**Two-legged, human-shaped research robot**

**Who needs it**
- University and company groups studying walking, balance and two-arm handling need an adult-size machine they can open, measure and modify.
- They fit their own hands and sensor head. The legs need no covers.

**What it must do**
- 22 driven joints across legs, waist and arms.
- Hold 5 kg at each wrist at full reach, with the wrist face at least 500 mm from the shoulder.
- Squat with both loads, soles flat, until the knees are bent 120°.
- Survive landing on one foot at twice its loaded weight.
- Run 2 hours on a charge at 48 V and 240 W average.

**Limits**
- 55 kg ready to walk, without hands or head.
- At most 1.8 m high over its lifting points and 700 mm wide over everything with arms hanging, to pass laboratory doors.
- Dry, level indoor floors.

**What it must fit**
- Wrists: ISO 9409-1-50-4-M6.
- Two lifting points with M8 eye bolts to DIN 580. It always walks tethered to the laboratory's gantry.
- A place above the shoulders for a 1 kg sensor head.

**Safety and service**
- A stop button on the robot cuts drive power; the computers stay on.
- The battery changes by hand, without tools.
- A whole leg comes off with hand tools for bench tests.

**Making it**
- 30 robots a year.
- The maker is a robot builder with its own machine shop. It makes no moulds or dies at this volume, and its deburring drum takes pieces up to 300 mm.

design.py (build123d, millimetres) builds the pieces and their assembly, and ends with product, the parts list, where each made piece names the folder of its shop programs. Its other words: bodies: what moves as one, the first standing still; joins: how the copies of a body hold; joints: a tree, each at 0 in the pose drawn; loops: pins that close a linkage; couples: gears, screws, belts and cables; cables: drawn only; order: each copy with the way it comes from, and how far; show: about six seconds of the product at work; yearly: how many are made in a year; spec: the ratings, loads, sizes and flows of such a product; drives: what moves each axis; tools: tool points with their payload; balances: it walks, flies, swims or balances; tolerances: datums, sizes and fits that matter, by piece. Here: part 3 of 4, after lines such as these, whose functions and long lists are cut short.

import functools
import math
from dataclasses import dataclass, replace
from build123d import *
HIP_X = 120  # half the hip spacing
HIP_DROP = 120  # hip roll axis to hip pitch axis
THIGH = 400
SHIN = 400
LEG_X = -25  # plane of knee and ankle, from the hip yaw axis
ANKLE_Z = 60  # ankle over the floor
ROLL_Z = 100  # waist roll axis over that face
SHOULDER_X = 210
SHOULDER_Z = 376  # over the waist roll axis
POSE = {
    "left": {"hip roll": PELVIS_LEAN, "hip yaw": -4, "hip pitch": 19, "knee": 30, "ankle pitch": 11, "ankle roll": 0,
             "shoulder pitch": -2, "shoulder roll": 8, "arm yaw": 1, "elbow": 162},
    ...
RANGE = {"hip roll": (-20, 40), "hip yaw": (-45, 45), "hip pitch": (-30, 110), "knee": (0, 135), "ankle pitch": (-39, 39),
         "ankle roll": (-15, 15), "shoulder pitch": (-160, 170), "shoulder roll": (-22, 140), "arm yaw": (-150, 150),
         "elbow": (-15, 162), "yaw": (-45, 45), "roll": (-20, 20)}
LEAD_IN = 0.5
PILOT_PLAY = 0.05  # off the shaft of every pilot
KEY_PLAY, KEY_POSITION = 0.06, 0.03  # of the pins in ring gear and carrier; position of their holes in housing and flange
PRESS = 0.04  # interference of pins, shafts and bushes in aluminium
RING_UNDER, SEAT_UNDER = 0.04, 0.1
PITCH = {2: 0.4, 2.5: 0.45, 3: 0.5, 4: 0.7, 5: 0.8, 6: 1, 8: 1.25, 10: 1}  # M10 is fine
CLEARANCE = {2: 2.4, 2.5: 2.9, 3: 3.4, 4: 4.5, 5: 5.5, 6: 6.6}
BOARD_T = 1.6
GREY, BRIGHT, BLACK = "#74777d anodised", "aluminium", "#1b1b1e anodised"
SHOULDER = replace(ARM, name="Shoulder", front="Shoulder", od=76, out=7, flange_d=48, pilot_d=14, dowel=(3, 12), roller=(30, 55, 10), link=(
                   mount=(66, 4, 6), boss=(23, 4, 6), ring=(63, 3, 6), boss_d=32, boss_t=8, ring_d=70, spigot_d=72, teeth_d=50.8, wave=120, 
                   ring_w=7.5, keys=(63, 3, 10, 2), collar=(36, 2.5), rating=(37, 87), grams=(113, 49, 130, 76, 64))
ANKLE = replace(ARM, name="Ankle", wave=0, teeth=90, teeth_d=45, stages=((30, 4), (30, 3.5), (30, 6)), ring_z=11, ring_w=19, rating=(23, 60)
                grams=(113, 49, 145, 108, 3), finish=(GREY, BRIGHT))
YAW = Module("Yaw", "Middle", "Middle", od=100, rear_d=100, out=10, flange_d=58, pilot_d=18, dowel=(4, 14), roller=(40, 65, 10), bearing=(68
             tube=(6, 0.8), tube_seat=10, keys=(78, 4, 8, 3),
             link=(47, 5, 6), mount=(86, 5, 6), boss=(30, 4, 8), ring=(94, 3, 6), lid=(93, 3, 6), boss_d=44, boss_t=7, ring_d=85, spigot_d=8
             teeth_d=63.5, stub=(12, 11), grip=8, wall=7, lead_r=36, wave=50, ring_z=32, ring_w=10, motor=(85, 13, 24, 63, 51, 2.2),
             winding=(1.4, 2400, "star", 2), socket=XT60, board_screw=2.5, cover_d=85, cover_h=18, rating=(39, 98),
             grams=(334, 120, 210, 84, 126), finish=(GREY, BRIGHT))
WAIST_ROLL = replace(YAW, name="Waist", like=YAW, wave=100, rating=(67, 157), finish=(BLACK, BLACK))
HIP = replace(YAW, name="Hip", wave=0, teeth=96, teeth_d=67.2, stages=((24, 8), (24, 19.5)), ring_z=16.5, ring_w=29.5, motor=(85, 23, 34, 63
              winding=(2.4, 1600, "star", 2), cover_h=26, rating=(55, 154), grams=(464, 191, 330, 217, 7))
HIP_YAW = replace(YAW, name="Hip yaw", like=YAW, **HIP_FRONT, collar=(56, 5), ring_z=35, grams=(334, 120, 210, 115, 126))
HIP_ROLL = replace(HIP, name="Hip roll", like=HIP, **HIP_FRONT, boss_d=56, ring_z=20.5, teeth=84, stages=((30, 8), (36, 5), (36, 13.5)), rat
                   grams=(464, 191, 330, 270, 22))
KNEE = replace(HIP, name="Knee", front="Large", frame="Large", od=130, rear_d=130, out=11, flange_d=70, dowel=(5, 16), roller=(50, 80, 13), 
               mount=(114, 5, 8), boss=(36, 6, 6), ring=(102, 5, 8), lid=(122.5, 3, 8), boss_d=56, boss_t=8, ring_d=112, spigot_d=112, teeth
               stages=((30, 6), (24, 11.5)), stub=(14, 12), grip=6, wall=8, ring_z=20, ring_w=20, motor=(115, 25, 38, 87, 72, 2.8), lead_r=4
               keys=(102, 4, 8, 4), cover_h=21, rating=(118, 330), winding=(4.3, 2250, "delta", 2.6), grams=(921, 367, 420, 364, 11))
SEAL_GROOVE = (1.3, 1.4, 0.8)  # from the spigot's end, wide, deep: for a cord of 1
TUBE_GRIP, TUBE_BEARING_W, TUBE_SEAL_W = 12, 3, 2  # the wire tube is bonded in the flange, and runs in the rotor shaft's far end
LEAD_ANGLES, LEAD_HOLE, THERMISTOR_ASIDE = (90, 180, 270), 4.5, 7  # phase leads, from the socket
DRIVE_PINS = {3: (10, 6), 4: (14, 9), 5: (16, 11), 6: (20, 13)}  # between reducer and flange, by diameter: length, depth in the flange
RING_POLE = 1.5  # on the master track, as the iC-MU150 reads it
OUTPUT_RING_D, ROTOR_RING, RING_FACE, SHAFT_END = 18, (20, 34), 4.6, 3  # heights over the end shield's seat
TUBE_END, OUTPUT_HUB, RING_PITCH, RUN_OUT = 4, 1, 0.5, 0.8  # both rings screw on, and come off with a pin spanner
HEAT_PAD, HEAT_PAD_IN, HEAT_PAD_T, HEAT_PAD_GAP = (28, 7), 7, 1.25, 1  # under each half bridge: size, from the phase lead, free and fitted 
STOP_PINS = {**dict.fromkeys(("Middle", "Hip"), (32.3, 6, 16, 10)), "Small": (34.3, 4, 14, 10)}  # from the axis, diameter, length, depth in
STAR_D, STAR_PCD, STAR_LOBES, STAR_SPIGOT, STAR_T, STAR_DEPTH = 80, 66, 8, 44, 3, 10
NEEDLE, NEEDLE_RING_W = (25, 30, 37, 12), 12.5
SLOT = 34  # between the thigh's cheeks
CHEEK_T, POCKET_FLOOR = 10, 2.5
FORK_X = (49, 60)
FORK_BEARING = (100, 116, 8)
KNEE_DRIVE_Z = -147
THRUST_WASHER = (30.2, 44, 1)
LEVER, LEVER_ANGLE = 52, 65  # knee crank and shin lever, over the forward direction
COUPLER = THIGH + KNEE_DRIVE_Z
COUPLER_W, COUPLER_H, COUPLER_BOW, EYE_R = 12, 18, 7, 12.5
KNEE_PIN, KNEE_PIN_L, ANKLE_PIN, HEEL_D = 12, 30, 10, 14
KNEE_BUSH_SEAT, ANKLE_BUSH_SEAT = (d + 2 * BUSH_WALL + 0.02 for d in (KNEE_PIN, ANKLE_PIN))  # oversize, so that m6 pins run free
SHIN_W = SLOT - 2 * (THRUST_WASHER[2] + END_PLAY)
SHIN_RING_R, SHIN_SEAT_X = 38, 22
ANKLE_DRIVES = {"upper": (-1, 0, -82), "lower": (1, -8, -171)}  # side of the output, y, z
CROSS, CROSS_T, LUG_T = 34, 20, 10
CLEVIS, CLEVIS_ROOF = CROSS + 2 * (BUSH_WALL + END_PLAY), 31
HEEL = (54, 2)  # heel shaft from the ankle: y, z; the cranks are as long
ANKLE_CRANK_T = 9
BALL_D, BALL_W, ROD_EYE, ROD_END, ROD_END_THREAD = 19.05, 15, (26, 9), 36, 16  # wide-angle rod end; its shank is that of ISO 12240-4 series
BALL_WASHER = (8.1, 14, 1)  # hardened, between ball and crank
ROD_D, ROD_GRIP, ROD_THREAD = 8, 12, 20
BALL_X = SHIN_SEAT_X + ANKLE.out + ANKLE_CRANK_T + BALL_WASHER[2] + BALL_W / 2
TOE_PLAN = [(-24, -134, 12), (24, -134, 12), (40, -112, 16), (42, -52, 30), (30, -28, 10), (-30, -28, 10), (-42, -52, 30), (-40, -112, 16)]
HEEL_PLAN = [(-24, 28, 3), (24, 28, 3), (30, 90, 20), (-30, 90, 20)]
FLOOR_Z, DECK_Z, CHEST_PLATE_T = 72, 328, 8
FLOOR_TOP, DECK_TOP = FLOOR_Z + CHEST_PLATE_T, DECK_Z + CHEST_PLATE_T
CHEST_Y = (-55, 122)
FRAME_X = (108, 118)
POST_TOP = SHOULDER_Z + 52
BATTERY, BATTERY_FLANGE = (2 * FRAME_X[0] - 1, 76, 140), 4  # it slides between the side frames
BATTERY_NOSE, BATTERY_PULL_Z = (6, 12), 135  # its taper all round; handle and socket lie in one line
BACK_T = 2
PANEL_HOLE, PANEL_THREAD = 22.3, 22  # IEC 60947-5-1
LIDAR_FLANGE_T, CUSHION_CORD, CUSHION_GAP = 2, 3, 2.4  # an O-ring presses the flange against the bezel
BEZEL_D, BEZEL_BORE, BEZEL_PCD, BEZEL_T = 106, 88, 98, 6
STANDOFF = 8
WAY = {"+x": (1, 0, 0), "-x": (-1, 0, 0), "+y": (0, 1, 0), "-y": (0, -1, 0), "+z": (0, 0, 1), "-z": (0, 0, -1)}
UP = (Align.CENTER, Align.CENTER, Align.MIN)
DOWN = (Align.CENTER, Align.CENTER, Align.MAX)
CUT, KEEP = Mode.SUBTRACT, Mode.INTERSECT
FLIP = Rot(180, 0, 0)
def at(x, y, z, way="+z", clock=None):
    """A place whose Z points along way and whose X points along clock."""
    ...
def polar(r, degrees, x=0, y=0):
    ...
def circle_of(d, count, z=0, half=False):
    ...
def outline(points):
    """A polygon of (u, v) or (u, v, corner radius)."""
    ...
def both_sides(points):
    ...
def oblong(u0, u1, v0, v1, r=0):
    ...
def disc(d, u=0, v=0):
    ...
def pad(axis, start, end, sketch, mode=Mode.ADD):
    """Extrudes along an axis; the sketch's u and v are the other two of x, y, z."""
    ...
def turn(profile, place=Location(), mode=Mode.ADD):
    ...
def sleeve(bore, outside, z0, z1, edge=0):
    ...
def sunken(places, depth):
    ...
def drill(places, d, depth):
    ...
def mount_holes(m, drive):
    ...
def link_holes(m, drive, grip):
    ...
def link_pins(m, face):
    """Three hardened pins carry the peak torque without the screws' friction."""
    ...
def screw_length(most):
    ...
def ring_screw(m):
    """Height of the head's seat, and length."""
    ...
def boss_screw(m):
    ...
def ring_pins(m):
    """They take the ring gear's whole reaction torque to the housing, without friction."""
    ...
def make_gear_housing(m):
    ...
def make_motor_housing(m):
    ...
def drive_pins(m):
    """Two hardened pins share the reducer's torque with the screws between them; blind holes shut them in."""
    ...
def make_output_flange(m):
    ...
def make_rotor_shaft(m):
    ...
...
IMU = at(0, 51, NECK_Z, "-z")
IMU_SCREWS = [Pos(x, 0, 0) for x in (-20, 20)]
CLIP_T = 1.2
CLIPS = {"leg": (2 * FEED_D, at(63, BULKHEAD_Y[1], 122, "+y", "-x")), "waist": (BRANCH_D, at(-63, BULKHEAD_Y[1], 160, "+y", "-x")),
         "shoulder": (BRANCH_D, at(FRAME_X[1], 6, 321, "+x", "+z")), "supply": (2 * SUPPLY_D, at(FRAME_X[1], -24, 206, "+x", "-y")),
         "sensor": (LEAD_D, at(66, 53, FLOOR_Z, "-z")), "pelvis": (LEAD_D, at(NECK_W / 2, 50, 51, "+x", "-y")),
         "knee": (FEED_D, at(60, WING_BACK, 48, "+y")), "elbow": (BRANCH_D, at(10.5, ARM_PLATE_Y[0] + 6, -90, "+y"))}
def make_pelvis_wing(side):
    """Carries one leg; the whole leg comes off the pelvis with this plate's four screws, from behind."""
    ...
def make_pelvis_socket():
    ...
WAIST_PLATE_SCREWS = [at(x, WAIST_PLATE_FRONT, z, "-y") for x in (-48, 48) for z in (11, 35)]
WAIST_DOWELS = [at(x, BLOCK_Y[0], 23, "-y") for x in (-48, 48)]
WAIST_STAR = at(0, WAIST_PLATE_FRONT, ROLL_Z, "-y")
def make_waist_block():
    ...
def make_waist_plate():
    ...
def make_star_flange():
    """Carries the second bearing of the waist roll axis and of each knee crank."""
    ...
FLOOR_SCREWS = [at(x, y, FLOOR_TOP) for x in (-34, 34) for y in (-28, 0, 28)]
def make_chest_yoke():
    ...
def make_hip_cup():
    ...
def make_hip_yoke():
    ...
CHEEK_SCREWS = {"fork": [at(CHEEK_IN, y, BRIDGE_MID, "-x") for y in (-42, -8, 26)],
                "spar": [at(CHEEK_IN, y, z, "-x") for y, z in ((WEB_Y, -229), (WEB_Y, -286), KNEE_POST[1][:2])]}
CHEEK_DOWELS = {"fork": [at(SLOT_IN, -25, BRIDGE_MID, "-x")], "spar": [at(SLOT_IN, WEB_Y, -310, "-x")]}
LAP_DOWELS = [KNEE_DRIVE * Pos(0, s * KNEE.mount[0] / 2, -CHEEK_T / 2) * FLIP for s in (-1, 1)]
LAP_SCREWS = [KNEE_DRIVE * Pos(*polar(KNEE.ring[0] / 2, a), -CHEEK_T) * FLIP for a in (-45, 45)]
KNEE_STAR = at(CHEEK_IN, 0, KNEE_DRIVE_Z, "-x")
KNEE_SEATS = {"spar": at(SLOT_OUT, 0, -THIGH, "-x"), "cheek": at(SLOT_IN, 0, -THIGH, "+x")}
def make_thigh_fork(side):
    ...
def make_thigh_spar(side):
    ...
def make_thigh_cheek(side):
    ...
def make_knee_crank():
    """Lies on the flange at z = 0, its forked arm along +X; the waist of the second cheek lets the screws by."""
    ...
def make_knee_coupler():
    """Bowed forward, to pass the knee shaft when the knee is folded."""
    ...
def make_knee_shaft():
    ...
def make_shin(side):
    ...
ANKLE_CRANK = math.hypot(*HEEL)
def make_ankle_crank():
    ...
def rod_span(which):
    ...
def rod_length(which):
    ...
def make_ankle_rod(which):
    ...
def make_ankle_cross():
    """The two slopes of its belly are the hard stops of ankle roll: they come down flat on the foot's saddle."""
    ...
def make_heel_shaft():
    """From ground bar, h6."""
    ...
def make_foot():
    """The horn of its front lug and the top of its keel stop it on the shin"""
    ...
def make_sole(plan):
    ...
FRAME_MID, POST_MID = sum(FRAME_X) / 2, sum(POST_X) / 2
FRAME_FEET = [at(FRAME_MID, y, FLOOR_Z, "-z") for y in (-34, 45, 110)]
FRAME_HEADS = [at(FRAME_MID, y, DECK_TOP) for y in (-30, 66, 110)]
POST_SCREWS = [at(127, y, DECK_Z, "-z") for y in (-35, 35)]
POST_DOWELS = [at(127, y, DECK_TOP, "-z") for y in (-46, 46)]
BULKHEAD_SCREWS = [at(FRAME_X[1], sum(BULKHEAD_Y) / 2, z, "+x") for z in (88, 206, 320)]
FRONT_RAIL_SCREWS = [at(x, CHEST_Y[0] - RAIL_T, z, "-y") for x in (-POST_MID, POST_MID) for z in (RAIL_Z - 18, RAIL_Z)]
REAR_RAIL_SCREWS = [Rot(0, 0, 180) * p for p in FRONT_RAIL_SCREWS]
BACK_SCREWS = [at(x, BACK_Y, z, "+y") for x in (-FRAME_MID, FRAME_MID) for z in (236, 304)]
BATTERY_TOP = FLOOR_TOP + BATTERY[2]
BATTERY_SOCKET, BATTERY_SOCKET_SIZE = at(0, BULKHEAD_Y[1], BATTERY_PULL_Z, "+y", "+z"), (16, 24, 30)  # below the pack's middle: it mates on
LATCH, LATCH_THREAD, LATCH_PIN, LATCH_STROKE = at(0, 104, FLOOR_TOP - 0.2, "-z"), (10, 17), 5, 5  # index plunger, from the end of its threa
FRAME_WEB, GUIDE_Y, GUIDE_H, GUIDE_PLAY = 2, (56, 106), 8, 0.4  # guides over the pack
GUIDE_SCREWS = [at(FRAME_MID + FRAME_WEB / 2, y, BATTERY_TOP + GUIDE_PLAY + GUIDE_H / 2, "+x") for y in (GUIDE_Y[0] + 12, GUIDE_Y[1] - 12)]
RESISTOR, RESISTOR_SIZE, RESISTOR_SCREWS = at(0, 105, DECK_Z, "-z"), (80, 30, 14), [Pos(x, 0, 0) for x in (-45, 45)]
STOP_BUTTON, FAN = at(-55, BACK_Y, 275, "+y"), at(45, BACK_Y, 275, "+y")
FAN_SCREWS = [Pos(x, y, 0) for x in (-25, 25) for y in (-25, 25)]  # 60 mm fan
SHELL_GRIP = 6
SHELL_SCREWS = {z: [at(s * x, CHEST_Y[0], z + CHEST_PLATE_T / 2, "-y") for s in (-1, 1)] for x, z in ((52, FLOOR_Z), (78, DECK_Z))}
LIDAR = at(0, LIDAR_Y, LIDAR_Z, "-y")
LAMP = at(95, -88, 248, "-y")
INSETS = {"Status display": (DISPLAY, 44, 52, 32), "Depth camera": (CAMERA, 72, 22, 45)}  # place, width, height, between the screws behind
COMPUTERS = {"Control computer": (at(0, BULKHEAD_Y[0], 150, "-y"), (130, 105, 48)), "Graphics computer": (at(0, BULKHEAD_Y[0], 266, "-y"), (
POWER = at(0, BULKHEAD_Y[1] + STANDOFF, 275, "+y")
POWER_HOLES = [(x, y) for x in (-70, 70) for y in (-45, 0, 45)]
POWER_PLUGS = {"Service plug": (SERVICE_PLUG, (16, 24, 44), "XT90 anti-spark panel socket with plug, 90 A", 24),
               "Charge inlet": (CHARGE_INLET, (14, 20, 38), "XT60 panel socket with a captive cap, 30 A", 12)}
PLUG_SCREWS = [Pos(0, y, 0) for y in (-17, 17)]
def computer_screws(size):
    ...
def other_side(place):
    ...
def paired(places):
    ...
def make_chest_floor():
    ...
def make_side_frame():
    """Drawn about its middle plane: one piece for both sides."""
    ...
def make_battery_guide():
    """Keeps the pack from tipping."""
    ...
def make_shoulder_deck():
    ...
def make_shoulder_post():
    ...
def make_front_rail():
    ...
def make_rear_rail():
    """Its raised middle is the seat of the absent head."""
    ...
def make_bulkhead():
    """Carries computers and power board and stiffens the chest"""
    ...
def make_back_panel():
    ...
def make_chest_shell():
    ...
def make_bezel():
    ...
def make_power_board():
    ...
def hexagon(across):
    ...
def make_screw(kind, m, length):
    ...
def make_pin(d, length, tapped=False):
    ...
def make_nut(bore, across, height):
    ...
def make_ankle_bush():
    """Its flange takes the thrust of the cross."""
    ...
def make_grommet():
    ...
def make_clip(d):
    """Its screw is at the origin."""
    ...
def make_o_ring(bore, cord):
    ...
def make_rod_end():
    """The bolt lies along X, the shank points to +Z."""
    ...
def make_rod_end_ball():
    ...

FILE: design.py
def make_lifting_eye():
    with BuildPart() as eye:
        turn([(0, -13), (4, -13), (4, 0), (10, 0), (10, 3), (6, 7), (0, 7)])
        with Locations(at(0, 0, 18.5, "+y", "-z")):
            Torus(14, 4)
    return eye.part


def make_lidar():
    with BuildPart() as lidar:
        with Locations((0, 0, -24)):
            Sphere(50)
        pad("z", 0, 40, disc(86), KEEP)
        turn([(0, -42), (40, -42, 3), (40, -LIDAR_FLANGE_T), (46, -LIDAR_FLANGE_T), (46, 0), (0, 0)])
    return lidar.part


def make_lamp():
    with BuildPart() as lamp:
        turn([(0, -42), (9, -42), (9, -27), (PANEL_THREAD / 2, -27), (PANEL_THREAD / 2, 0), (14.5, 0), (14.5, 12, 4), (0, 12)])
    return lamp.part


def make_stop_button():
    with BuildPart() as button:
        turn([(0, -17), (PANEL_THREAD / 2, -17), (PANEL_THREAD / 2, 0), (14.75, 0), (14.75, 11), (10, 11), (10, 20), (20, 20), (20, 39, 7), (0, 39)])
    return button.part


def make_stop_contacts():
    with BuildPart() as contacts:
        pad("z", -47, -17, oblong(-10, 10, -19, 19, 1))
    return contacts.part


def make_inset(w, h, spacing):
    with BuildPart() as unit:
        Box(w, h, 10, align=DOWN)
        chamfer(unit.edges().group_by(Axis.Z)[-1], 1)
        drill(circle_of(spacing, 2, -4), 3, 6)
    return unit.part


def make_flanged_box(size, flange, screws):
    with BuildPart() as unit:
        Box(*size, align=UP)
        chamfer(unit.edges().filter_by(Axis.Z), 2)
        Box(*flange, 3, align=UP)
        drill(sunken(screws, -3), CLEARANCE[3], 3)
    return unit.part


def make_fan():
    with BuildPart() as fan:
        pad("z", -15, 0, oblong(-30, 30, -30, 30, 4))
        turn(sleeve(29, 57, -15, 0), mode=CUT)
        with Locations(*[p * Rot(35, 0, 0) for p in circle_of(41, 7, -7.5)]):
            Box(18, 12, 1)
        drill(FAN_SCREWS, 4.3, 15)
    return fan.part


def make_battery():
    """Its tapered nose finds the bay and presses the latch down, which springs into the bush in its underside."""
    (w, depth, _), (taper, nose), back = BATTERY, BATTERY_NOSE, CHEST_Y[1] + BATTERY_FLANGE
    front = CHEST_Y[1] - depth
    sections = [oblong(k - w / 2, w / 2 - k, FLOOR_TOP + k, BATTERY_TOP - k, 4) for k in (taper, 0)]
    with BuildPart() as battery:
        loft([section.moved(Plane.XZ.offset(-y).location) for section, y in zip(sections, (front, front + nose))])
        pad("y", front + nose, CHEST_Y[1], sections[1])
        pad("y", CHEST_Y[1], back, oblong(-FRAME_X[1] - 2, FRAME_X[1] + 2, FLOOR_TOP, BATTERY_TOP, 4))
        bail = [(48, back + 26, 8), (48, back), (60, back), (60, back + 36, 16)]
        pad("z", BATTERY_PULL_Z - 8, BATTERY_PULL_Z + 8, outline(both_sides(bail)))
        drill([LATCH], LATCH_PIN + 0.4, LATCH_STROKE + 1)
        with Locations(BATTERY_SOCKET):
            Box(BATTERY_SOCKET_SIZE[0] + 2, BATTERY_SOCKET_SIZE[1] + 2, BATTERY_SOCKET_SIZE[2], align=UP, mode=CUT)
    return battery.part


def make_latch_body():
    d, length = LATCH_THREAD
    with BuildPart() as body:
        Cylinder(d / 2, length, align=UP)
        pad("z", length, length + 6, hexagon(13))
        Hole(LATCH_PIN / 2 + 0.03)
    return body.part


def make_latch_plunger():
    r, knob = LATCH_PIN / 2, LATCH_THREAD[1] + 6
    with BuildPart() as plunger:
        turn([(0, -LATCH_STROKE), (r, -LATCH_STROKE, 0.8), (r, knob), (6.5, knob), (6.5, knob + 7), (10.5, knob + 12), (10.5, knob + 20, 4), (0, knob + 20)])
    return plunger.part


# ================================================================ Bill of materials, bodies, joints and order of assembly
AL7075, AL6061, STEEL = "aluminium 7075-T6", "aluminium 6061-T6", "alloy steel 42CrMo4"
NYLON = "#1c1c1f plastic"
BEARING_STEEL = {"material": "bearing steel", "finish": "ground steel"}
LINED = {"material": "mild steel strip with sintered bronze and PTFE lining", "finish": "tin-plated steel"}
pieces, makers, places, bodies = {}, {}, {}, {"pelvis": []}
joins, joints, couples, loops, drives, tools, cables = [], [], [], [], [], [], []
sockets = {}  # joint: body and place of its drive's socket, and how far aside each mouth lies
frames = {}  # body: its place
tolerances = {}  # piece: what is held closer than its process usually does


def made(name, material, finish, maker, *sizes, folder=None, **more):
    pieces[name] = {"folder": (folder or name).lower().replace(" ", "_"), "material": material, "finish": finish, **more}
    makers[name] = functools.partial(maker, *sizes)
    return name


def bought(name, sold_as, maker, *sizes, **more):
    pieces[name] = {"bought": sold_as, **more}
    makers[name] = functools.partial(maker, *sizes)
    return name


def point(place, *p):
    return [round(v, 4) for v in (place * Pos(*p or (0, 0, 0))).position]


def heading(place, way="+z"):
    return [round(v, 7) for v in (place * Pos(*WAY.get(way, way))).position - place.position]


def thread(d, start, end, male=False, pitch=None):
    return {"male": male, "d": d, "pitch": pitch or PITCH[d], "from": list(start), "to": list(end)}


def ring_thread(d, start, end, male=False):
    return [thread(d, (0, 0, start), (0, 0, end), male, RING_PITCH)]


def copy(piece, place, body, **held):
    """One more copy of a piece; held names its joins, as press=copy."""
    places.setdefault(piece, []).append(place)
    name = f"{piece}-{len(places[piece])}"
    bodies.setdefault(body, []).append(name)
    joins.extend([name, other, how] for how, other in held.items())
    return name

class Bench:
    """The steps that build one group."""

    def __init__(self, name=None):
        self.name, self.steps = name, []

    def step(self, names, way, travel):
        self.steps.append({"put": names, "from": way, "travel": travel} if way else {"put": names})

    def put(self, piece, place, body, way=None, travel=150, **held):
        name = copy(piece, place, body, **held)
        self.step([name], way, travel)
        return name

    def first(self, move):
        """What was put last is brought in from this far aside, before its straight way in."""
        step = self.steps[-1]
        travel = step.pop("travel")
        step["path"] = [[travel * v for v in step.pop("from")], move]

    def fit(self, group, way, travel=150):
        self.steps.append({"group": group.name, "steps": group.steps})
        self.step(["@" + group.name], way, travel)

    def screws(self, kind, m, length, holes, body, travel=None):
        sold_as = {"Cap": "ISO4762 M", "Countersunk": "ISO10642 M", "Button": "ISO7380 M", "Tapping": "TAPPING "}[kind] + f"{m}x{length}"
        piece = bought(f"{kind} screw {sold_as.split()[1]}", sold_as, make_screw, kind, m, length, finish="blackened steel")
        self.step([copy(piece, p, body) for p in holes], heading(holes[0]), travel or length + 12)

    def dowels(self, d, length, depth, holes, body, into, travel=None):
        self.step([copy(hard_pin(d, length), p, body, press=into) for p in sunken(holes, depth)], heading(holes[0]), travel or length + 5)

    def bearing(self, name, sold_as, maker, sizes, place, way, outer, inner, grams):
        """Both rings; outer and inner are (body, joins)."""
        names = [copy(bought(f"{name} {ring} ring", sold_as, maker, *sizes, ring == "outer", **BEARING_STEEL, grams=g), place, body, **held)
                 for ring, (body, held), g in zip(("outer", "inner"), (outer, inner), grams)]
        self.step(names, way, 150)
        return names

    def needle_cup(self, mouth, body, into):
        """mouth: of its seat, with Z pointing out."""
        _, race, outside, width = NEEDLE
        piece = bought("Needle bearing", f"drawn cup needle bearing HK{race}{width}, {race} x {outside} x {width}, greased", make_ring, race + 0.04, outside, width, 0.6,
                       **BEARING_STEEL, grams=23)
        self.put(piece, mouth * Pos(0, 0, -NEEDLE_RING_W), body, heading(mouth), 60, press=into)

    def needle_ring(self, shoulder, body, onto):
        """shoulder: of its journal, with Z pointing out."""
        piece = bought("Needle bearing inner ring", f"hardened bearing inner ring IR {NEEDLE[0]} x {NEEDLE[1]} x {NEEDLE_RING_W}", make_ring, *NEEDLE[:2], NEEDLE_RING_W,
                       LEAD_IN, **BEARING_STEEL, grams=20)
        self.put(piece, shoulder, body, heading(shoulder), 30, press=onto)


def hinge(name, on, moves, place, way, limits=None):
    joints.append({"name": name, "type": "hinge", "on": on, "moves": moves, "at": point(place), "axis": heading(place, way), **({"range": limits} if limits else {})})


def axis(side, name, on, moves, place, way):
    angle = POSE[side][name]
    hinge(f"{side} {name}", on, moves, place, way, [end - angle for end in RANGE[name]])
    frames[moves] = place * Rot(*(angle * c for c in WAY[way]))
    return frames[moves]


def cable(d, *through, finish="black rubber"):
    cables.append({"d": d, "finish": finish, "through": list(through)})


def build_motor(m, name, finish, joint, case, fixed, rotor, moving):
    """The motor, whole on its own bench. Gives the bench and the copies of stator, magnets, shaft and end shield."""
    b, spindle, rear = Bench(f"{joint} motor"), Bench(rotor), case * Pos(0, 0, m.motor_z)
    front, back, shared = heading(case, "-z"), heading(case), "Small" if m.frame == "Small" else (m.like or m).name
    motor = f"frameless torque motor {m.motor[0]} x {m.motor[1]}, bore {m.motor[4]}, " + "{} N m, {} rpm at 48 V, {} connected, with thermistor".format(*m.winding)
    shaft = spindle.put(made(f"{shared} rotor shaft", AL7075, BRIGHT, make_rotor_shaft, m, threads=ring_thread(*shaft_thread(m), True)), rear, rotor)
    magnets = spindle.put(bought(f"{shared} motor rotor", motor, make_ring, m.motor[4], m.motor[3] - 1.2, m.motor[1] + 4, material="steel ring with neodymium magnets",
                                 finish="nickel", grams=m.grams[1]), rear * Pos(0, 0, m.stack_z - 2), rotor, back, glue=shaft)
    barrel = b.put(made(f"{name} motor housing", AL7075, finish, make_motor_housing, m, folder=f"{shared if m.od == m.rear_d else name} motor housing"), rear, fixed)

    # Only the inner rings are pressed; the front outer ring is bonded, so that its contact seals shut the grease in, and the rear one floats
    for z, way, held in ((1, front, {"glue": barrel}), (m.shield_z - 4, back, {})):
        spindle.bearing(f"Bearing {m.bearing[0]}", "contact-sealed ball bearing {}-2RS C3, {} x {} x {}".format(*m.bearing), make_ball_race, m.bearing[1:], rear * Pos(0, 0, z), way,
                        (fixed, held), (rotor, {"press": shaft}), {6800: (3.5, 2), 6802: (4.5, 3)}[m.bearing[0]])

    # A lip seal closes the rotor's bore round the wire tube, which slides into the bearing behind it
    size, sizes, under = "Small" if m.frame == "Small" else "Large", (m.tube[0], m.tube_seat), rear * Pos(0, 0, m.shield_z - TUBE_BEARING_W)
    spindle.put(bought(f"{size} tube seal", "radial lip seal G {} x {} x {}".format(*sizes, TUBE_SEAL_W), make_tube_seal, *sizes, material="rubber NBR",
                       finish="black rubber", grams=0.2), under * Pos(0, 0, -TUBE_SEAL_W), rotor, back, 20, press=shaft)
    spindle.bearing(f"{size} tube bearing", "shielded miniature ball bearing MR{1}{0}-2Z, {0} x {1} x {2}".format(*sizes, TUBE_BEARING_W), make_ball_race,
                    (*sizes, TUBE_BEARING_W), under, back, (rotor, {"glue": shaft}), (moving, {}), (0.45, 0.18))
    b.put(bought(f"{(m.like or m).front} housing seal", f"ORING {m.spigot_d - 2}x1", make_o_ring, m.spigot_d - 2, 1), rear * Pos(0, 0, SEAL_GROOVE[0] + SEAL_GROOVE[1] / 2), fixed, front, 10)
    stator = b.put(bought(f"{shared} motor stator", motor, make_stator, m, material="laminated steel and copper", finish="copper", grams=m.grams[0]),
                   rear * Pos(0, 0, m.stack_z), fixed, back, glue=barrel)
    b.fit(spindle, back)
    end = rear * Pos(0, 0, m.shield_z)
    shield = b.put(made(f"{m.frame} end shield", AL6061, BRIGHT, make_end_shield, m), end, fixed, back)
    grommet = bought("Lead grommet", f"silicone grommet for a {LEAD_HOLE} mm hole, bore 2.8, push-in", make_grommet, material="silicone", finish="black rubber", grams=0.05)
    b.step([copy(grommet, end * p, fixed, press=shield) for p in lead_holes(m)], back, 10)
    for angle, d, colour in (*((a, m.winding[3], "red") for a in LEAD_ANGLES), (thermistor_angle(m), 1, "white")):
        wire = rear * Rot(0, 0, angle)
        cable(d, [fixed, point(wire, m.lead_r, 0, m.shield_z - 2.5), back], [fixed, point(wire, m.lead_r, 0, m.board_z), back], finish=f"{colour} plastic")
    return b, stator, magnets, shaft, shield


def build_driver(m, joint, place, body):
    """The board with its sockets: 48 V and CAN, in and out."""
    b, xt = Bench(f"{joint} driver"), m.socket
    board = b.put(made(f"{m.frame} driver board", "FR4", "green", make_driver_board, m), place, body)
    power = bought(f"{m.frame} drive socket", f"right-angle power socket AMASS {xt.number} with its plug, {xt.amps} A", make_drive_socket, xt, material="PA6",
                   finish="black plastic", grams=xt.grams)
    can = bought("CAN socket", "side-entry signal socket JST SM02B-GHS-TB with its plug", make_can_socket, material="PA6", finish="white plastic", grams=0.2)
    for piece, spots in ((power, power_sockets(m)), (can, can_sockets(m))):
        b.step([copy(piece, place * p, body, solder=board) for p in spots], heading(place * spots[0]), 20)
    return b


def pinned_fit(piece, d, size, pins):
    """A piece that takes a gear on a pilot of diameter d and on pins: their holes are reamed from a zero that is probed on the pilot."""
    fits = [([d / 2, 0, point(pins[0], 0, 0, 1)[2]], size), *((point(p, 0, 0, -1), "H7") for p in pins)]
    tolerances[piece] = {"general": "ISO 2768-mK", "features": [{"at": spot, "size": fit, "position": KEY_POSITION} for spot, fit in fits]}


def build_module(m, joint, case, output, fixed, moving):
    """Builds a drive on its own bench. case and output are the places of housing and flange."""
    b, rotor, base = Bench(f"{joint} drive"), f"{joint} rotor", m.like or m
    front, back, rear = heading(case, "-z"), heading(case), case * Pos(0, 0, m.motor_z)
    name, (body_finish, cover_finish), (rated, peak) = base.name if m.finish == base.finish else m.name, m.finish, m.rating
    gearing = "strain wave reducer" if m.wave else f"planetary reducer, module {m.teeth_d / m.teeth:.2g}, ring {m.teeth}, suns " + " ".join(str(z) for z, _ in m.stages)
    reducer = f"{gearing}, hollow component set {m.ring_d} mm, {m.ratio:g} to 1, {rated} N m, ring, hub and boss bored, slotted and tapped to order"
    if m.collar:
        reducer += ", boss with a collar {} x {}".format(*m.collar)
    gears = [f"{m.name} {n}" for n in (("circular spline", "flexspline", "wave generator") if m.wave else ("ring gear", "planet carrier", "sun gear"))]
    steel = {"material": "alloy steel", "finish": "bright steel"}

    # Output stage: flange and reducer clamp the inner ring, housing and bracket the outer
    housing = b.put(made(f"{m.name} gear housing", AL7075, body_finish, make_gear_housing, m, folder=f"{(base if m.front == base.front else m).name} gear housing"), case, fixed)
    b.dowels(*m.keys[1:3], m.keys[2] / 2, [case * p for p in ring_pins(m)], fixed, housing, 60)
    roller = "Large" if m.front == "Hip" else m.front
    b.bearing(f"{roller} output bearing", "sealed crossed roller bearing {} x {} x {}".format(*m.roller), make_race, (*m.roller[:2], m.roller[2] - RING_UNDER),
              case * Pos(0, 0, (RING_UNDER - SEAT_UNDER) / 2), front, (fixed, {}), (moving, {}),
              {"Small": (29, 21), "Shoulder": (71, 49), "Middle": (93, 67), "Large": (157, 113)}[roller])
    flange = b.put(made(f"{m.front} output flange", AL7075, BRIGHT, make_output_flange, m), output, moving, front)
    b.dowels(*m.dowel, m.dowel[1] / 2, link_pins(m, output * Pos(0, 0, -m.out) * FLIP), moving, flange)
    b.dowels(m.boss[1], *DRIVE_PINS[m.boss[1]], [output * p for p in drive_pins(m)], moving, flange, 60)
    b.put(made(f"{(base if tube_length(m) == tube_length(base) else m).name} wire tube", "stainless steel 304", "stainless steel", make_wire_tube, m,
               threads=ring_thread(*tube_thread(m), True)), output * Pos(0, 0, tube_start(m)), moving, back, glue=flange)
    slow = b.put(bought(gears[1], reducer, make_reducer_output, m, grams=m.grams[3], **steel,
                        threads=[thread(m.boss[1], point(p), point(p, 0, 0, m.boss_t)) for p in circle_of(m.boss[0], m.boss[2], m.boss_z)]), output, moving, back)
    z, length = boss_screw(m)
    b.screws("Cap", m.boss[1], length, [output * p * FLIP for p in circle_of(m.boss[0], m.boss[2], z)], moving)
    b.put(bought(gears[0], reducer, make_ring_gear, m, grams=m.grams[2], **steel), case, fixed, back)
    pinned_fit(f"{m.name} gear housing", m.ring_d, "H7", ring_pins(m))
    pinned_fit(f"{m.front} output flange", m.pilot_d - PILOT_PLAY, "h8", drive_pins(m))

    # The sun or wave generator is bonded on the finished motor's flats, and turned into mesh as the motor goes in
    motor, stator, magnets, shaft, shield = build_motor(m, name, body_finish, joint, case, fixed, rotor, moving)
    fast = motor.put(bought(gears[2], reducer, make_reducer_input, m, grams=m.grams[4], **steel), case, rotor, front, 30, glue=shaft)
    b.fit(motor, back)
    z, length = ring_screw(m)
    b.screws("Cap", m.ring[1], length, [case * p * FLIP for p in circle_of(m.ring[0], m.ring[2], z)], fixed, z + length + 5)

    # Both encoder rings lie under the driver board. With the inner one unscrewed the motor slides off the wire tube; with the outer one, the end shield off the motor
    end, size = rear * Pos(0, 0, m.shield_z), "Small" if m.frame == "Small" else "Large"
    for reads, pairs, maker, fits, screwed, grams, body in (("rotor", 32, make_rotor_encoder_ring, m.bearing[1], (m.bearing[1], 1, SHAFT_END), 8, rotor),
                                                            ("output", 16, make_output_encoder_ring, m.tube, (m.tube[0], OUTPUT_HUB, TUBE_END), 1.5, moving)):
        sold_as = f"axial nonius encoder ring, {pairs} and {pairs - 1} pole pairs, poles {RING_POLE} long, on a steel hub tapped to order, M{screwed[0]} x {RING_PITCH}"
        b.put(bought(f"{size} {reads} encoder ring", sold_as, maker, fits, material="steel with bonded ferrite", finish="blackened steel", grams=grams,
                     threads=ring_thread(*screwed)), end, body, back)
    if heat_lands(m):
        piece = bought("Heat pad", f"self-adhesive thermal gap pad {HEAT_PAD[0]} x {HEAT_PAD[1]} x {HEAT_PAD_T}, 5 W/m K", make_heat_pad, material="silicone", finish="grey rubber", grams=0.8)
        b.step([copy(piece, end * p, fixed, glue=shield) for p in heat_lands(m)], back, 10)
    b.fit(build_driver(m, joint, rear * Pos(0, 0, m.board_z), fixed), back)
    b.screws("Cap", m.board_screw, 6, [rear * p for p in board_screws(m, m.parts_z)], fixed)
    b.put(made(f"{'Arm' if m is SHOULDER else name} rear cover", AL6061, cover_finish, make_rear_cover, m, folder=f"{size if size == 'Small' else base.name} rear cover"), rear, fixed, back)
    b.screws("Cap", m.lid[1], 10, [rear * p for p in circle_of(m.lid[0], m.lid[2], m.band_z, half=True)], fixed)

    turning = next(j for j in joints if j["name"] == joint)
    joints.append({"name": rotor, "type": "hinge", "on": fixed, "moves": rotor, "at": point(rear, 0, 0, m.stack_z), "axis": turning["axis"]})
    couples.append({"follows": rotor, "drive": joint, "ratio": -m.ratio if m.wave else m.ratio, "between": [fast, slow], "unit": True})
    drives.append({"joint": joint, "by": [stator, magnets], "rated": rated, "peak": peak, "speed": m.speed, "brake": False})
    sockets[joint] = (fixed, rear * Pos(m.pins_x + m.socket.mouth + m.socket.plug, 0, m.parts_z + m.socket.height / 2), m.socket.spacing / 2)
    return b


def mount_module(bench, m, joint, case, output, fixed, moving, plug=0, travel=150):
    """Bolts a drive into its bracket, its socket turned by plug."""
    case = case * Rot(0, 0, plug)
    bench.fit(build_module(m, joint, case, output, fixed, moving), heading(case), travel)
    bench.screws("Countersunk", m.mount[1], screw_length(m.plate + 1.5 * m.mount[1]), mount_holes(m, case), fixed)


def bolt_link(bench, m, output, body, grip=None):
    grip = grip or LINK_GRIP[m.front]
    bench.screws("Cap", m.link[1], screw_length(grip + m.out - 0.5), link_holes(m, output, grip), body, 50 if m is KNEE else None)


def star_mouth(place):
    return place * Pos(0, 0, -STAR_DEPTH)


def fit_star(bench, place, fixed, moving):
    """Slides over an inner ring that was pressed on its journal while the bare link lay on the anvil."""
    b = Bench(f"{moving} star")
    b.needle_cup(star_mouth(place) * FLIP, fixed, b.put(made("Star flange", AL7075, BRIGHT, make_star_flange), place, fixed))
    bench.fit(b, heading(place), 30)
    bench.screws("Cap", 4, 12, [place * p for p in circle_of(STAR_PCD, STAR_LOBES, STAR_T)], fixed)


def stopped_link(piece, place, body, name, pin):
    """A bench with a link and the stop pin of the axis name in it, and the link's copy."""
    b = Bench(f"{body} link")
    link = b.put(piece, place, body)
    b.dowels(*STOP_PINS[STOPS[name][0].front][1:], [pin], body, link)
    return b, link


def hard_pin(d, length, tapped=False):
    """tapped: with a thread to pull it out of a blind hole."""
    return bought(f"Hardened pin {d}x{length}", f"hardened dowel pin {d} m6 x {length}, steel, ISO {8735 if tapped else 8734}", make_pin, d, length, tapped,
                  material="hardened steel, 60 HRC", finish="ground steel", grams=round(0.0061 * d * d * length, 1))


def clip_place(name, body, s):
    return frames[body] * (CLIPS[name][1] if s > 0 else other_side(CLIPS[name][1]))


def fit_clip(bench, name, body, s=1):
    d, place = CLIPS[name][0], clip_place(name, body, s)
    bench.put(bought(f"Cable clip {d}", f"black polyamide loop clamp for {d} mm of cable, band 10, hole for M4", make_clip, d, material="PA6", finish="black plastic", grams=0.7), place, body, heading(place), 30)
    bench.screws("Button", 4, 8, sunken([place], -2 * CLIP_T), body)


def hand_of(side):
    """Sign of outward, a function that takes a place to this side, and one that takes a turning direction there."""
    if side == "left":
        return 1, lambda place: place, lambda way: way
    return -1, other_side, lambda way: {"+": "-", "-": "+"}[way[0]] + way[1]


def build_shank(side, knee):
    """Shin with its two drives, ankle, foot and rods."""
    s, own, spin = hand_of(side)
    shin, cross, foot = (f"{side} {n}" for n in ("shin", "ankle cross", "foot"))
    b, gap = Bench(f"{side} shank"), CLEVIS / 2
    ankle = axis(side, "ankle pitch", shin, cross, knee * Pos(0, 0, -SHIN), "-x")
    axis(side, "ankle roll", cross, foot, ankle, spin("-y"))
    bone = b.put(made(f"Shin {side}", AL7075, BLACK, make_shin, side), knee, shin)
    shaft = b.put(made("Knee shaft", STEEL, "blackened steel", make_knee_shaft), knee * at(0, 0, 0, "+x"), shin, heading(knee, (s, 0, 0)), press=bone)
    washer = bought("Thrust washer", "plain bearing thrust washer {:.0f} x {} x {}, polymer".format(*THRUST_WASHER), make_ring, *THRUST_WASHER, material="POM",
                    finish="dark grey plastic", grams=1.2)
    for face in paired([at(SHIN_W / 2, 0, 0, "+x")]):
        b.needle_ring(knee * face * Pos(0, 0, (SLOT - SHIN_W) / 2), shin, shaft)
        b.put(washer, knee * face, shin, heading(knee * face), 30)
    lugs = paired([at(gap, 0, 0, "+x")])
    bush = bought("Ankle bush", "PTFE-lined collar bush ISO 3547, bore 10, outside 12, 9 long, collar 18", make_ankle_bush, **LINED, grams=3.4)
    for lug in lugs:
        b.put(bush, ankle * lug, shin, heading(ankle * lug, "-z"), 12, press=bone)
        b.first(heading(knee, (0, 0, -40)))

    f = Bench(foot)
    plate = f.put(made("Foot", AL7075, "#3a3a3e anodised", make_foot), ankle, foot)
    for name, plan in (("Toe sole", TOE_PLAN), ("Heel sole", HEEL_PLAN)):
        f.put(made(name, "rubber NR", "black rubber", make_sole, plan), ankle * Pos(0, 0, -ANKLE_Z), foot, heading(ankle, "-z"), 20, glue=plate)
    for lug in (at(0, gap, 0, "+y"), at(0, -gap, 0, "-y")):
        f.put(bush, ankle * lug, foot, heading(ankle * lug, "-z"), 12, press=plate)
        f.first(heading(ankle, (0, 0, 40)))
    f.put(made("Heel shaft", STEEL, "blackened steel", make_heel_shaft), ankle * at(0, *HEEL, "+x"), foot, heading(ankle, "+x"), press=plate)
    block = f.put(made("Ankle cross", STEEL, "nickel", make_ankle_cross), ankle, cross, heading(ankle), 50)
    f.put(hard_pin(ANKLE_PIN, 55, tapped=True), ankle * at(0, 27.5, 0, "-y"), cross, heading(ankle, "-y"), press=block)
    b.fit(f, heading(knee, "-z"))
    for lug in lugs:
        b.put(hard_pin(ANKLE_PIN, 22), ankle * lug * Pos(0, 0, LUG_T - 22), cross, heading(ankle * lug), 40, press=block)

    swing = math.degrees(math.atan2(HEEL[1], HEEL[0])) - POSE[side]["ankle pitch"]
    for which, (way, y, z) in ANKLE_DRIVES.items():
        crank, rod, x = f"{side} {which} ankle crank", f"{side} {which} ankle rod", s * way * BALL_X
        case = knee * own(ankle_drive(which))
        output = knee * own(ankle_drive(which) * Rot(0, 0, -way * swing))
        hinge(crank, shin, crank, knee * Pos(s * way * SHIN_SEAT_X, y, z), "-x")
        mount_module(b, ANKLE, crank, case, output, shin, crank, plug=180)
        main, other = ("pitch", "roll") if which == "upper" else ("roll", "pitch")
        gain = 2 if main == "pitch" else 2 * BALL_X / ANKLE_CRANK  # both drives share both axes, and each is listed with one
        drives[-1].update({"joint": f"{side} ankle {main}", "with": f"{side} ankle {other}", "rated": int(gain * ANKLE.rating[0]), "peak": int(gain * ANKLE.rating[1])})
        outward = heading(case, "-z")
        b.put(made("Ankle crank", AL7075, BLACK, make_ankle_crank), output * Pos(0, 0, -ANKLE.out), crank, outward, 30)
        bolt_link(b, ANKLE, output, crank)
        b.put(bought("Ball washer", "hardened shim washer DIN 988, 8 x 14 x 1", make_ring, *BALL_WASHER, material="spring steel", finish="bright steel", grams=0.8),
              output * Pos(ANKLE_CRANK, 0, -ANKLE.out - ANKLE_CRANK_T) * FLIP, crank, outward, 30)

        r, span, length = Bench(rod), rod_span(which), rod_length(which)
        low = knee * Pos(x, *polar(ANKLE_CRANK, swing, 0, -SHIN)) * Rot(-math.degrees(math.asin(y / span)), 0, 0)
        high = low * Pos(0, 0, span) * FLIP
        r.put(made(f"{which.title()} ankle rod", "stainless steel 304", "#55565a steel", make_ankle_rod, which,
                   threads=[thread(ROD_D, (0, 0, a), (0, 0, e), True) for a, e in ((0, ROD_THREAD), (length, length - ROD_THREAD))]), low * Pos(0, 0, ROD_END - ROD_GRIP), rod)
        sold_as, bolts = "female rod end M8, right-hand, bore 8, 10 kN, wide-angle ball 19 x 15 that tilts 21 degrees", []
        for end, body in ((high, crank), (low, foot)):
            ball = end * at(0, 0, 0, "+x" if x > 0 else "-x")
            r.put(bought("Lock nut", "ISO4035 M8", make_nut, ROD_D, 13, 4), end * Pos(0, 0, ROD_END), rod, heading(end, "-z"), 30)
            r.step([copy(bought("Rod end", sold_as, make_rod_end, material="zinc steel", finish="zinc steel", grams=32,
                                threads=[thread(ROD_D, (0, 0, ROD_END), (0, 0, ROD_END - ROD_END_THREAD))]), end, rod),
                    copy(bought("Rod end ball", sold_as, make_rod_end_ball, material="bearing steel", finish="chrome", grams=11), ball, body)], heading(end, "-z"), 30)
            bolts.append((ball * Pos(0, 0, BALL_W / 2), body))
        b.fit(r, outward, 60)
        for place, body in bolts:
            b.screws("Button", ROD_D, BALL_W + BALL_WASHER[2] + ANKLE_CRANK_T, [place], body)
        joints.append({"name": rod, "type": "ball", "on": crank, "moves": rod, "at": point(high), "axis": heading(high, "+x"),
                       "range": {"tilt": [-18, 18], "lean": [-18, 18], "turn": [-65, 65]}})
        loops.append({"type": "ball", "between": [rod, foot], "at": point(low), "axis": heading(low, "+x")})
    return b, bone


def build_leg(robot, side):
    """Built and tried on its own bench, then bolted to the pelvis whole."""
    b, (s, own, spin), pelvis = Bench(f"{side} leg"), hand_of(side), frames["pelvis"]
    cup, yoke, thigh, crank, coupler, shin = (f"{side} {n}" for n in ("hip cup", "hip yoke", "thigh", "knee crank", "knee coupler", "shin"))

    # Hip: roll, yaw, pitch
    hip = pelvis * Pos(s * HIP_X, 0, 0)
    rolled = axis(side, "hip roll", "pelvis", cup, hip, spin("-y"))
    yawed = axis(side, "hip yaw", cup, yoke, rolled, spin("+z"))
    centre = yawed * Pos(0, 0, -HIP_DROP)
    upper = axis(side, "hip pitch", yoke, thigh, centre, "-x")
    knee = axis(side, "knee", thigh, shin, upper * Pos(s * LEG_X, 0, -THIGH), "+x")
    outward, inward = heading(upper, (s, 0, 0)), heading(upper, (-s, 0, 0))
    b.put(made(f"Pelvis wing {side}", AL7075, BLACK, make_pelvis_wing, side), pelvis, "pelvis")
    fit_clip(b, "knee", "pelvis", s)
    mount_module(b, HIP_ROLL, f"{side} hip roll", hip * HIP_ROLL_DRIVE, rolled * HIP_ROLL_DRIVE, "pelvis", cup, plug=90 + 30 * s)
    b.fit(stopped_link(made("Hip cup", AL7075, BLACK, make_hip_cup), rolled, cup, "hip roll", rolled * stop_pin("hip roll"))[0], heading(rolled, "-y"), 200)
    bolt_link(b, HIP_ROLL, rolled * HIP_ROLL_DRIVE, cup)
    mount_module(b, HIP_YAW, f"{side} hip yaw", rolled * own(HIP_YAW_DRIVE), yawed * own(HIP_YAW_DRIVE), cup, yoke, plug=60 * s)
    b.fit(stopped_link(made("Hip yoke", AL7075, BLACK, make_hip_yoke), centre * own(Location()), yoke, "hip yaw", yawed * own(stop_pin("hip yaw")))[0], heading(yawed, "-z"))
    bolt_link(b, HIP_YAW, yawed * own(HIP_YAW_DRIVE), yoke)
    mount_module(b, HIP, f"{side} hip pitch", centre * own(HIP_PITCH_DRIVE), upper * own(HIP_PITCH_DRIVE), yoke, thigh, plug=120 * s)

    # Fork and spar are pinned and screwed together first. They are held in place while the pitch drive slides through the fork's bearing, whose inner ring floats on it
    last, b.steps = b.steps[-3:], b.steps[:-3]
    ring = Bench(f"{side} fork")
    fork = ring.put(made(f"Thigh fork {side}", AL7075, BRIGHT, make_thigh_fork, side), upper, thigh)
    ring.bearing("Fork bearing", "thin section bearing 100 x 116 x 8, four-point, sealed", make_race, FORK_BEARING,
                 upper * own(at(FORK_X[1] - 1 - FORK_BEARING[2], 0, 0, "+x")), outward, (thigh, {"glue": fork}), (yoke, {}), (60, 56))
    ring.dowels(4, 8, 4, [upper * own(p) for p in LAP_DOWELS], thigh, fork)
    spar = ring.put(made(f"Thigh spar {side}", AL7075, BLACK, make_thigh_spar, side), upper, thigh, inward, 40)
    ring.screws("Countersunk", 5, CHEEK_T, [upper * own(p) for p in LAP_SCREWS], thigh)
    ring.needle_cup(upper * own(KNEE_SEATS["spar"]), thigh, spar)
    for piece, into in (("fork", fork), ("spar", spar)):
        ring.dowels(4, 12, 7, [upper * own(p) for p in CHEEK_DOWELS[piece]], thigh, into)
    b.fit(ring, outward)
    b.steps += last

    # Knee: crank, coupler and shin lever make a parallelogram
    rise = LEVER_ANGLE - POSE[side]["knee"]
    output = upper * own(KNEE_DRIVE * Rot(0, 0, -90 - rise))
    face = output * Pos(0, 0, -KNEE.out)
    pin = upper * Pos(s * LEG_X, *polar(LEVER, 180 - rise, 0, KNEE_DRIVE_Z))
    hinge(crank, thigh, crank, upper * Pos(0, 0, KNEE_DRIVE_Z), "+x")
    hinge(coupler, crank, coupler, pin, "+x")
    loops.append({"between": [coupler, shin], "at": point(pin, 0, 0, -COUPLER), "axis": heading(pin, "+x")})
    mount_module(b, KNEE, crank, upper * own(KNEE_DRIVE), output, thigh, crank, plug=45 * s)
    # Peak torque puts 6.3 kN through the coupler in mid range and 18.6 kN folded: at most 11 kN on one needle bearing
    drives[-1]["joint"] = f"{side} knee"
    shank, bone = build_shank(side, knee)
    bar = Bench(coupler)
    link = bar.put(made("Knee coupler", AL7075, BRIGHT, make_knee_coupler), pin, coupler)
    bush = bought("Coupler bush", "wrapped composite bush 12 x 14 x 12", make_ring, KNEE_PIN + 0.04, KNEE_BUSH_SEAT + PRESS, COUPLER_W, 0.3, **LINED, grams=3.7)
    bar.step([copy(bush, pin * at(-COUPLER_W / 2, 0, z, "+x"), coupler, press=link) for z in (0, -COUPLER)], heading(pin, "+x"), 30)
    shank.fit(bar, heading(upper))
    shank.put(hard_pin(KNEE_PIN, KNEE_PIN_L), pin * at(-KNEE_PIN_L / 2, 0, -COUPLER, "+x"), shin, outward, 50, press=bone)
    lever = Bench(f"{crank} link")
    arm = lever.put(made("Knee crank", AL7075, BLACK, make_knee_crank), face, crank)
    lever.needle_ring(star_mouth(upper * own(KNEE_STAR)), crank, arm)
    shank.fit(lever, heading(face, "-x"), 80)
    shank.put(hard_pin(KNEE_PIN, KNEE_PIN_L), face * Pos(LEVER, 0, -0.5) * FLIP, crank, inward, 50, press=arm)
    b.fit(shank, inward, 45)
    bolt_link(b, KNEE, output, crank)
    inner, cheek = stopped_link(made(f"Thigh cheek {side}", AL7075, BLACK, make_thigh_cheek, side), upper, thigh, "hip pitch", upper * own(stop_pin("hip pitch")))
    inner.needle_cup(upper * own(KNEE_SEATS["cheek"]), thigh, cheek)
    b.fit(inner, inward, 30)
    b.screws("Cap", 5, 16, sunken([upper * own(p) for holes in CHEEK_SCREWS.values() for p in holes], 5), thigh)
    bolt_link(b, HIP, upper * own(HIP_PITCH_DRIVE), thigh)
    fit_star(b, upper * own(KNEE_STAR), thigh, crank)
    robot.fit(b, heading(pelvis, "+y"), 14)
    robot.first(heading(pelvis, (s * 200, 0, 0)))
    robot.screws("Cap", 6, 25, [pelvis * own(p) for p in NECK_SCREWS], "pelvis")


def build_pelvis(b):
    pelvis = frames["pelvis"]
    waist = axis("waist", "yaw", "pelvis", "waist", pelvis * WAIST, "+z")
    axis("waist", "roll", "waist", "chest", waist * Pos(0, 0, ROLL_Z), "+y")
    socket = b.put(made("Pelvis socket", AL7075, BLACK, make_pelvis_socket), pelvis, "pelvis")
    b.dowels(6, 20, 10, [pelvis * p for p in paired(NECK_DOWELS)], "pelvis", socket)
    mount_module(b, YAW, "waist yaw", pelvis * WAIST * WAIST_YAW_DRIVE, waist * WAIST_YAW_DRIVE * Rot(0, 0, 90), "pelvis", "waist", plug=-120)
    b.put(bought("Inertial sensor", "six-axis inertial sensor, CAN, 12 V 0.5 W", make_flanged_box, (30, 28, 16), (48, 28), IMU_SCREWS,
                 material="aluminium", finish="orange paint", grams=30), pelvis * IMU, "pelvis", heading(pelvis * IMU))
    b.screws("Cap", 3, 8, sunken([pelvis * IMU * p for p in IMU_SCREWS], -3), "pelvis")
    fit_clip(b, "pelvis", "pelvis")

def build_waist(b):
    waist, chest = frames["waist"], frames["chest"]
    link, block = stopped_link(made("Waist block", AL7075, BLACK, make_waist_block), waist, "waist", "yaw", waist * stop_pin("yaw"))
    b.fit(link, heading(waist))
    bolt_link(b, YAW, waist * WAIST_YAW_DRIVE * Rot(0, 0, 90), "waist")
    mount_module(b, WAIST_ROLL, "waist roll", waist * Pos(0, 0, ROLL_Z) * WAIST_ROLL_DRIVE, chest * WAIST_ROLL_DRIVE, "waist", "chest", plug=180)
    link, yoke = stopped_link(made("Chest yoke", AL7075, BLACK, make_chest_yoke), chest, "chest", "roll", chest * stop_pin("roll"))
    link.needle_ring(star_mouth(waist * WAIST_STAR), "chest", yoke)
    b.fit(link, heading(chest, "-y"))
    bolt_link(b, YAW, chest * WAIST_ROLL_DRIVE, "chest")
    b.dowels(4, 12, 7, [waist * p for p in WAIST_DOWELS], "waist", block)
    b.put(made("Waist plate", AL7075, BLACK, make_waist_plate), waist, "waist", heading(waist, "-y"))
    b.screws("Cap", 5, 16, sunken([waist * p for p in WAIST_PLATE_SCREWS], 5), "waist")
    fit_star(b, waist * WAIST_STAR, "waist", "chest")


def build_chest(b):
    chest = frames["chest"]
    up, front, back = (heading(chest, way) for way in ("+z", "-y", "+y"))

    def screws(bench, kind, m, length, holes):
        bench.screws(kind, m, length, [chest * p for p in holes], "chest")

    def panel_unit(bench, name, sold_as, maker, place, wall, **more):
        bench.put(bought(name, sold_as, maker, material="PA6", threads=[thread(PANEL_THREAD, (0, 0, 0), (0, 0, -17), True, 1.5)], **more),
                  chest * place, "chest", heading(chest * place), 60)
        bench.put(bought(f"{name} nut", sold_as, make_ring, PANEL_THREAD, 29, 5, material="PA6", finish="black plastic", grams=3,
                         threads=[thread(PANEL_THREAD, (0, 0, 0), (0, 0, 5), pitch=1.5)]), chest * place * Pos(0, 0, -wall) * FLIP, "chest", heading(chest * place, "-z"), 60)

    # Frame with the electronics
    f = Bench("chest frame")
    f.put(made("Bulkhead", AL6061, BLACK, make_bulkhead), chest, "chest")
    computers = ("four-core control computer, cased, with two four-channel CAN cards and four digital inputs, 12 V 25 W", "graphics computing module, cased, 12 V 25 W")
    for (name, (place, size)), sold_as, grams in zip(COMPUTERS.items(), computers, (550, 420)):
        f.put(bought(name, sold_as, make_flanged_box, size, (size[0] + 22, size[1]), computer_screws(size), material="aluminium", finish="dark grey paint", grams=grams),
              chest * place, "chest", front)
        screws(f, "Cap", 3, 8, sunken([place * p for p in computer_screws(size)], -3))
    spacer = bought("Board spacer", f"nylon spacer 6 x 3.2 x {STANDOFF}", make_ring, 3.2, 6, STANDOFF, material="PA6", finish="white plastic", grams=0.2)
    f.step([copy(spacer, chest * POWER * Pos(x, y, -STANDOFF), "chest") for x, y in POWER_HOLES], back, 30)
    f.put(made("Power board", "FR4", "green", make_power_board), chest * POWER, "chest", back)
    screws(f, "Cap", 3, 14, [POWER * Pos(x, y, BOARD_T) for x, y in POWER_HOLES])
    f.put(bought("Supply socket", "keyed blind-mate power socket with floating contacts, 70 A", make_flanged_box, BATTERY_SOCKET_SIZE, (16, 42), PLUG_SCREWS,
                 material="PA6", finish="black plastic", grams=22), chest * BATTERY_SOCKET, "chest", back)
    screws(f, "Cap", 3, 8, sunken([BATTERY_SOCKET * p for p in PLUG_SCREWS], -3))
    fit_clip(f, "waist", "chest")
    for side in ("left", "right"):
        s, own, _ = hand_of(side)
        f.put(made("Side frame", AL6061, BRIGHT, make_side_frame), chest * Pos(s * FRAME_MID, 0, 0), "chest", heading(chest, (s, 0, 0)))
        screws(f, "Cap", 3, 16, [own(p) for p in BULKHEAD_SCREWS])
        middle = Pos(0, sum(GUIDE_Y) / 2, 0)
        f.put(made("Battery guide", AL6061, BLACK, make_battery_guide), chest * own(middle) * middle.inverse(), "chest", heading(chest, (-s, 0, 0)), 30)
        screws(f, "Button", 3, 8, [own(p) for p in GUIDE_SCREWS])
        fit_clip(f, "leg", "chest", s)
        fit_clip(f, "shoulder", "chest", s)
    fit_clip(f, "supply", "chest", -1)
    deck = Bench("shoulder deck")
    deck.put(made("Shoulder deck", AL6061, BLACK, make_shoulder_deck), chest, "chest")
    deck.put(bought("Brake resistor", "aluminium-cased brake resistor, 1.2 ohms, 100 W, 1.5 kJ a pulse, with a thermal switch that opens at 100 C", make_flanged_box,
                    RESISTOR_SIZE, (100, RESISTOR_SIZE[1]), RESISTOR_SCREWS, material="aluminium", finish="aluminium", grams=85), chest * RESISTOR, "chest", heading(chest * RESISTOR))
    screws(deck, "Cap", 3, 10, sunken([RESISTOR * p for p in RESISTOR_SCREWS], -3))
    f.fit(deck, up)
    screws(f, "Countersunk", 5, 16, paired(FRAME_HEADS))
    for side in ("left", "right"):
        s, own, _ = hand_of(side)
        centre, post = chest * Pos(s * SHOULDER_X, 0, SHOULDER_Z), Bench(f"{side} shoulder post")
        pitched = axis(side, "shoulder pitch", "chest", f"{side} shoulder", centre, "-x")
        block = post.put(made("Shoulder post", AL6061, BLACK, make_shoulder_post), chest * own(Location()), "chest")
        post.dowels(4, 12, 6, [chest * own(p) for p in POST_DOWELS], "chest", block)
        mount_module(post, SHOULDER, f"{side} shoulder pitch", centre * own(SHOULDER_PITCH_DRIVE), pitched * own(SHOULDER_PITCH_DRIVE), "chest", f"{side} shoulder", plug=120 * s)
        post.put(bought("Lifting eye", "lifting eye bolt DIN 580 M8, 140 kg", make_lifting_eye, material="steel", finish="zinc steel", grams=55,
                        threads=[thread(8, (0, 0, 0), (0, 0, -13), True)]), chest * Pos(s * (POST_MID - 2), 0, POST_TOP), "chest", up, 30)
        f.fit(post, up)
        screws(f, "Cap", 6, 20, [own(p) for p in POST_SCREWS])
    f.put(made("Front rail", AL6061, BLACK, make_front_rail), chest, "chest", front)
    screws(f, "Cap", 4, 14, FRONT_RAIL_SCREWS)
    f.put(made("Rear rail", AL6061, BLACK, make_rear_rail), chest * Rot(0, 0, 180), "chest", back)
    screws(f, "Cap", 4, 14, REAR_RAIL_SCREWS)
    floor, (d, length), down = Bench("chest floor"), LATCH_THREAD, heading(chest, "-z")
    floor.put(made("Chest floor", AL7075, BLACK, make_chest_floor), chest, "chest")
    latch, sold_as = Bench("latch"), f"spring index plunger M{d} x 1, pin {LATCH_PIN}, with knob"
    plunger = [copy(bought("Latch body", sold_as, make_latch_body, material="steel", finish="blackened steel", grams=10,
                           threads=[thread(d, (0, 0, length), (0, 0, 0), True)]), chest * LATCH, "chest"),
               copy(bought("Latch plunger", sold_as, make_latch_plunger, material="steel", finish="black plastic", grams=10), chest * LATCH, "latch")]
    latch.step(plunger, None, 0)
    latch.put(bought("Latch nut", f"ISO4035 M{d}x1", make_nut, d, 16, 5), chest * at(0, LATCH.position.Y, FLOOR_Z, "-z"), "chest", up, 30)
    floor.fit(latch, down, 30)
    b.fit(floor, up)
    screws(b, "Countersunk", 5, 16, FLOOR_SCREWS)
    for name, (plug, size, sold_as, grams) in POWER_PLUGS.items():
        b.put(bought(name, sold_as, make_flanged_box, size, (16, 42), PLUG_SCREWS, material="PA6", finish="#e0a030 plastic", grams=grams), chest * plug, "chest", up)
        screws(b, "Cap", 3, 10, sunken([plug * p for p in PLUG_SCREWS], -3))
    b.fit(f, up)
    screws(b, "Cap", 5, 16, paired(FRAME_FEET))

    # Front shell with its sensors
    c = Bench("chest front")
    c.put(made("Chest shell", "PA12", NYLON, make_chest_shell), chest, "chest")
    c.put(bought("Lidar cushion", f"ORING 80x{CUSHION_CORD}", make_o_ring, 80, CUSHION_CORD), chest * LIDAR * Pos(0, 0, -LIDAR_FLANGE_T - CUSHION_GAP / 2), "chest", front, 20)
    c.put(bought("Lidar", "dome lidar, 12 V 7 W", make_lidar, material="PC", finish="#0c0d14 plastic", grams=265), chest * LIDAR, "chest", front)
    c.put(made("Bezel", AL6061, BRIGHT, make_bezel), chest * LIDAR, "chest", front)
    screws(c, "Tapping", 2.2, 9.5, [LIDAR * p for p in circle_of(BEZEL_PCD, 4, BEZEL_T - 3, half=True)])
    for name, sold_as, material, finish, grams in (("Status display", "status display module 44 x 52, 5 V 0.3 W", "PC", "#c8cad0 plastic", 22),
                                                   ("Depth camera", "stereo depth camera module 72 x 22, 5 V 2 W", "aluminium", "dark grey paint", 35)):
        place, w, h, spacing = INSETS[name]
        c.put(bought(name, sold_as, make_inset, w, h, spacing, material=material, finish=finish, grams=grams,
                     threads=[thread(3, point(p), point(p, 0, 0, 6)) for p in circle_of(spacing, 2, -10)]), chest * place, "chest", front)
        screws(c, "Cap", 3, 8, [place * p * FLIP for p in circle_of(spacing, 2, -14)])
    panel_unit(c, "Lamp", "signal lamp 22 mm, LED, 12 V AC/DC, green, screw terminals", make_lamp, LAMP, 4, finish="#20e050 plastic", grams=17)
    b.fit(c, front)
    screws(b, "Cap", 4, 14, sunken(SHELL_SCREWS[FLOOR_Z] + SHELL_SCREWS[DECK_Z], -SHELL_GRIP))

    # Back: stop button, fan and battery
    k = Bench("chest back")
    k.put(made("Back panel", AL6061, BLACK, make_back_panel), chest, "chest")
    k.put(bought("Fan", "cooling fan, frame 60 square and 15 deep, 12 V 1.5 W, 28 m3/h", make_fan, material="PBT", finish="black plastic", grams=41), chest * FAN * Pos(0, 0, -BACK_T), "chest", front)
    screws(k, "Cap", 4, 25, [FAN * p for p in FAN_SCREWS])
    nut = bought("Nylon-insert nut", "ISO10511 M4", make_nut, 4, 7, 5)
    k.step([copy(nut, chest * FAN * p * FLIP, "chest") for p in sunken(FAN_SCREWS, BACK_T + 15)], front, 20)
    stop = "latching emergency stop switch for a 22 mm hole, mushroom 40, two opening contacts"
    panel_unit(k, "Stop button", stop, make_stop_button, STOP_BUTTON, BACK_T, finish="red plastic", grams=28)
    k.put(bought("Stop button contacts", stop, make_stop_contacts, material="PA6", finish="grey plastic", grams=28), chest * STOP_BUTTON, "chest", front, 30)
    b.fit(k, back)
    screws(b, "Cap", 4, 10, BACK_SCREWS)
    pack = b.put(bought("Battery", "slide-in lithium-ion battery pack 13S, 48 V 10 Ah, with handle, protection board, thermistor and fuse", make_battery,
                        material="cased cells", finish="dark grey plastic", grams=3400), chest, "battery", back)
    b.steps[-1]["aside"] = {plunger[1]: [LATCH_STROKE * v for v in down]}
    joints.append({"name": "battery latch", "type": "slide", "on": "chest", "moves": "latch", "at": point(chest * LATCH), "axis": down, "range": [0, LATCH_STROKE],
                   "holds_by": plunger})
    joints.append({"name": "battery", "type": "slide", "on": "chest", "moves": "battery", "at": point(chest, 0, CHEST_Y[1], BATTERY_PULL_Z), "axis": back,
                   "range": [0, BATTERY[1]], "comes_out": True, "after": {"battery latch": LATCH_STROKE}, "holds_by": [plunger[1], pack]})
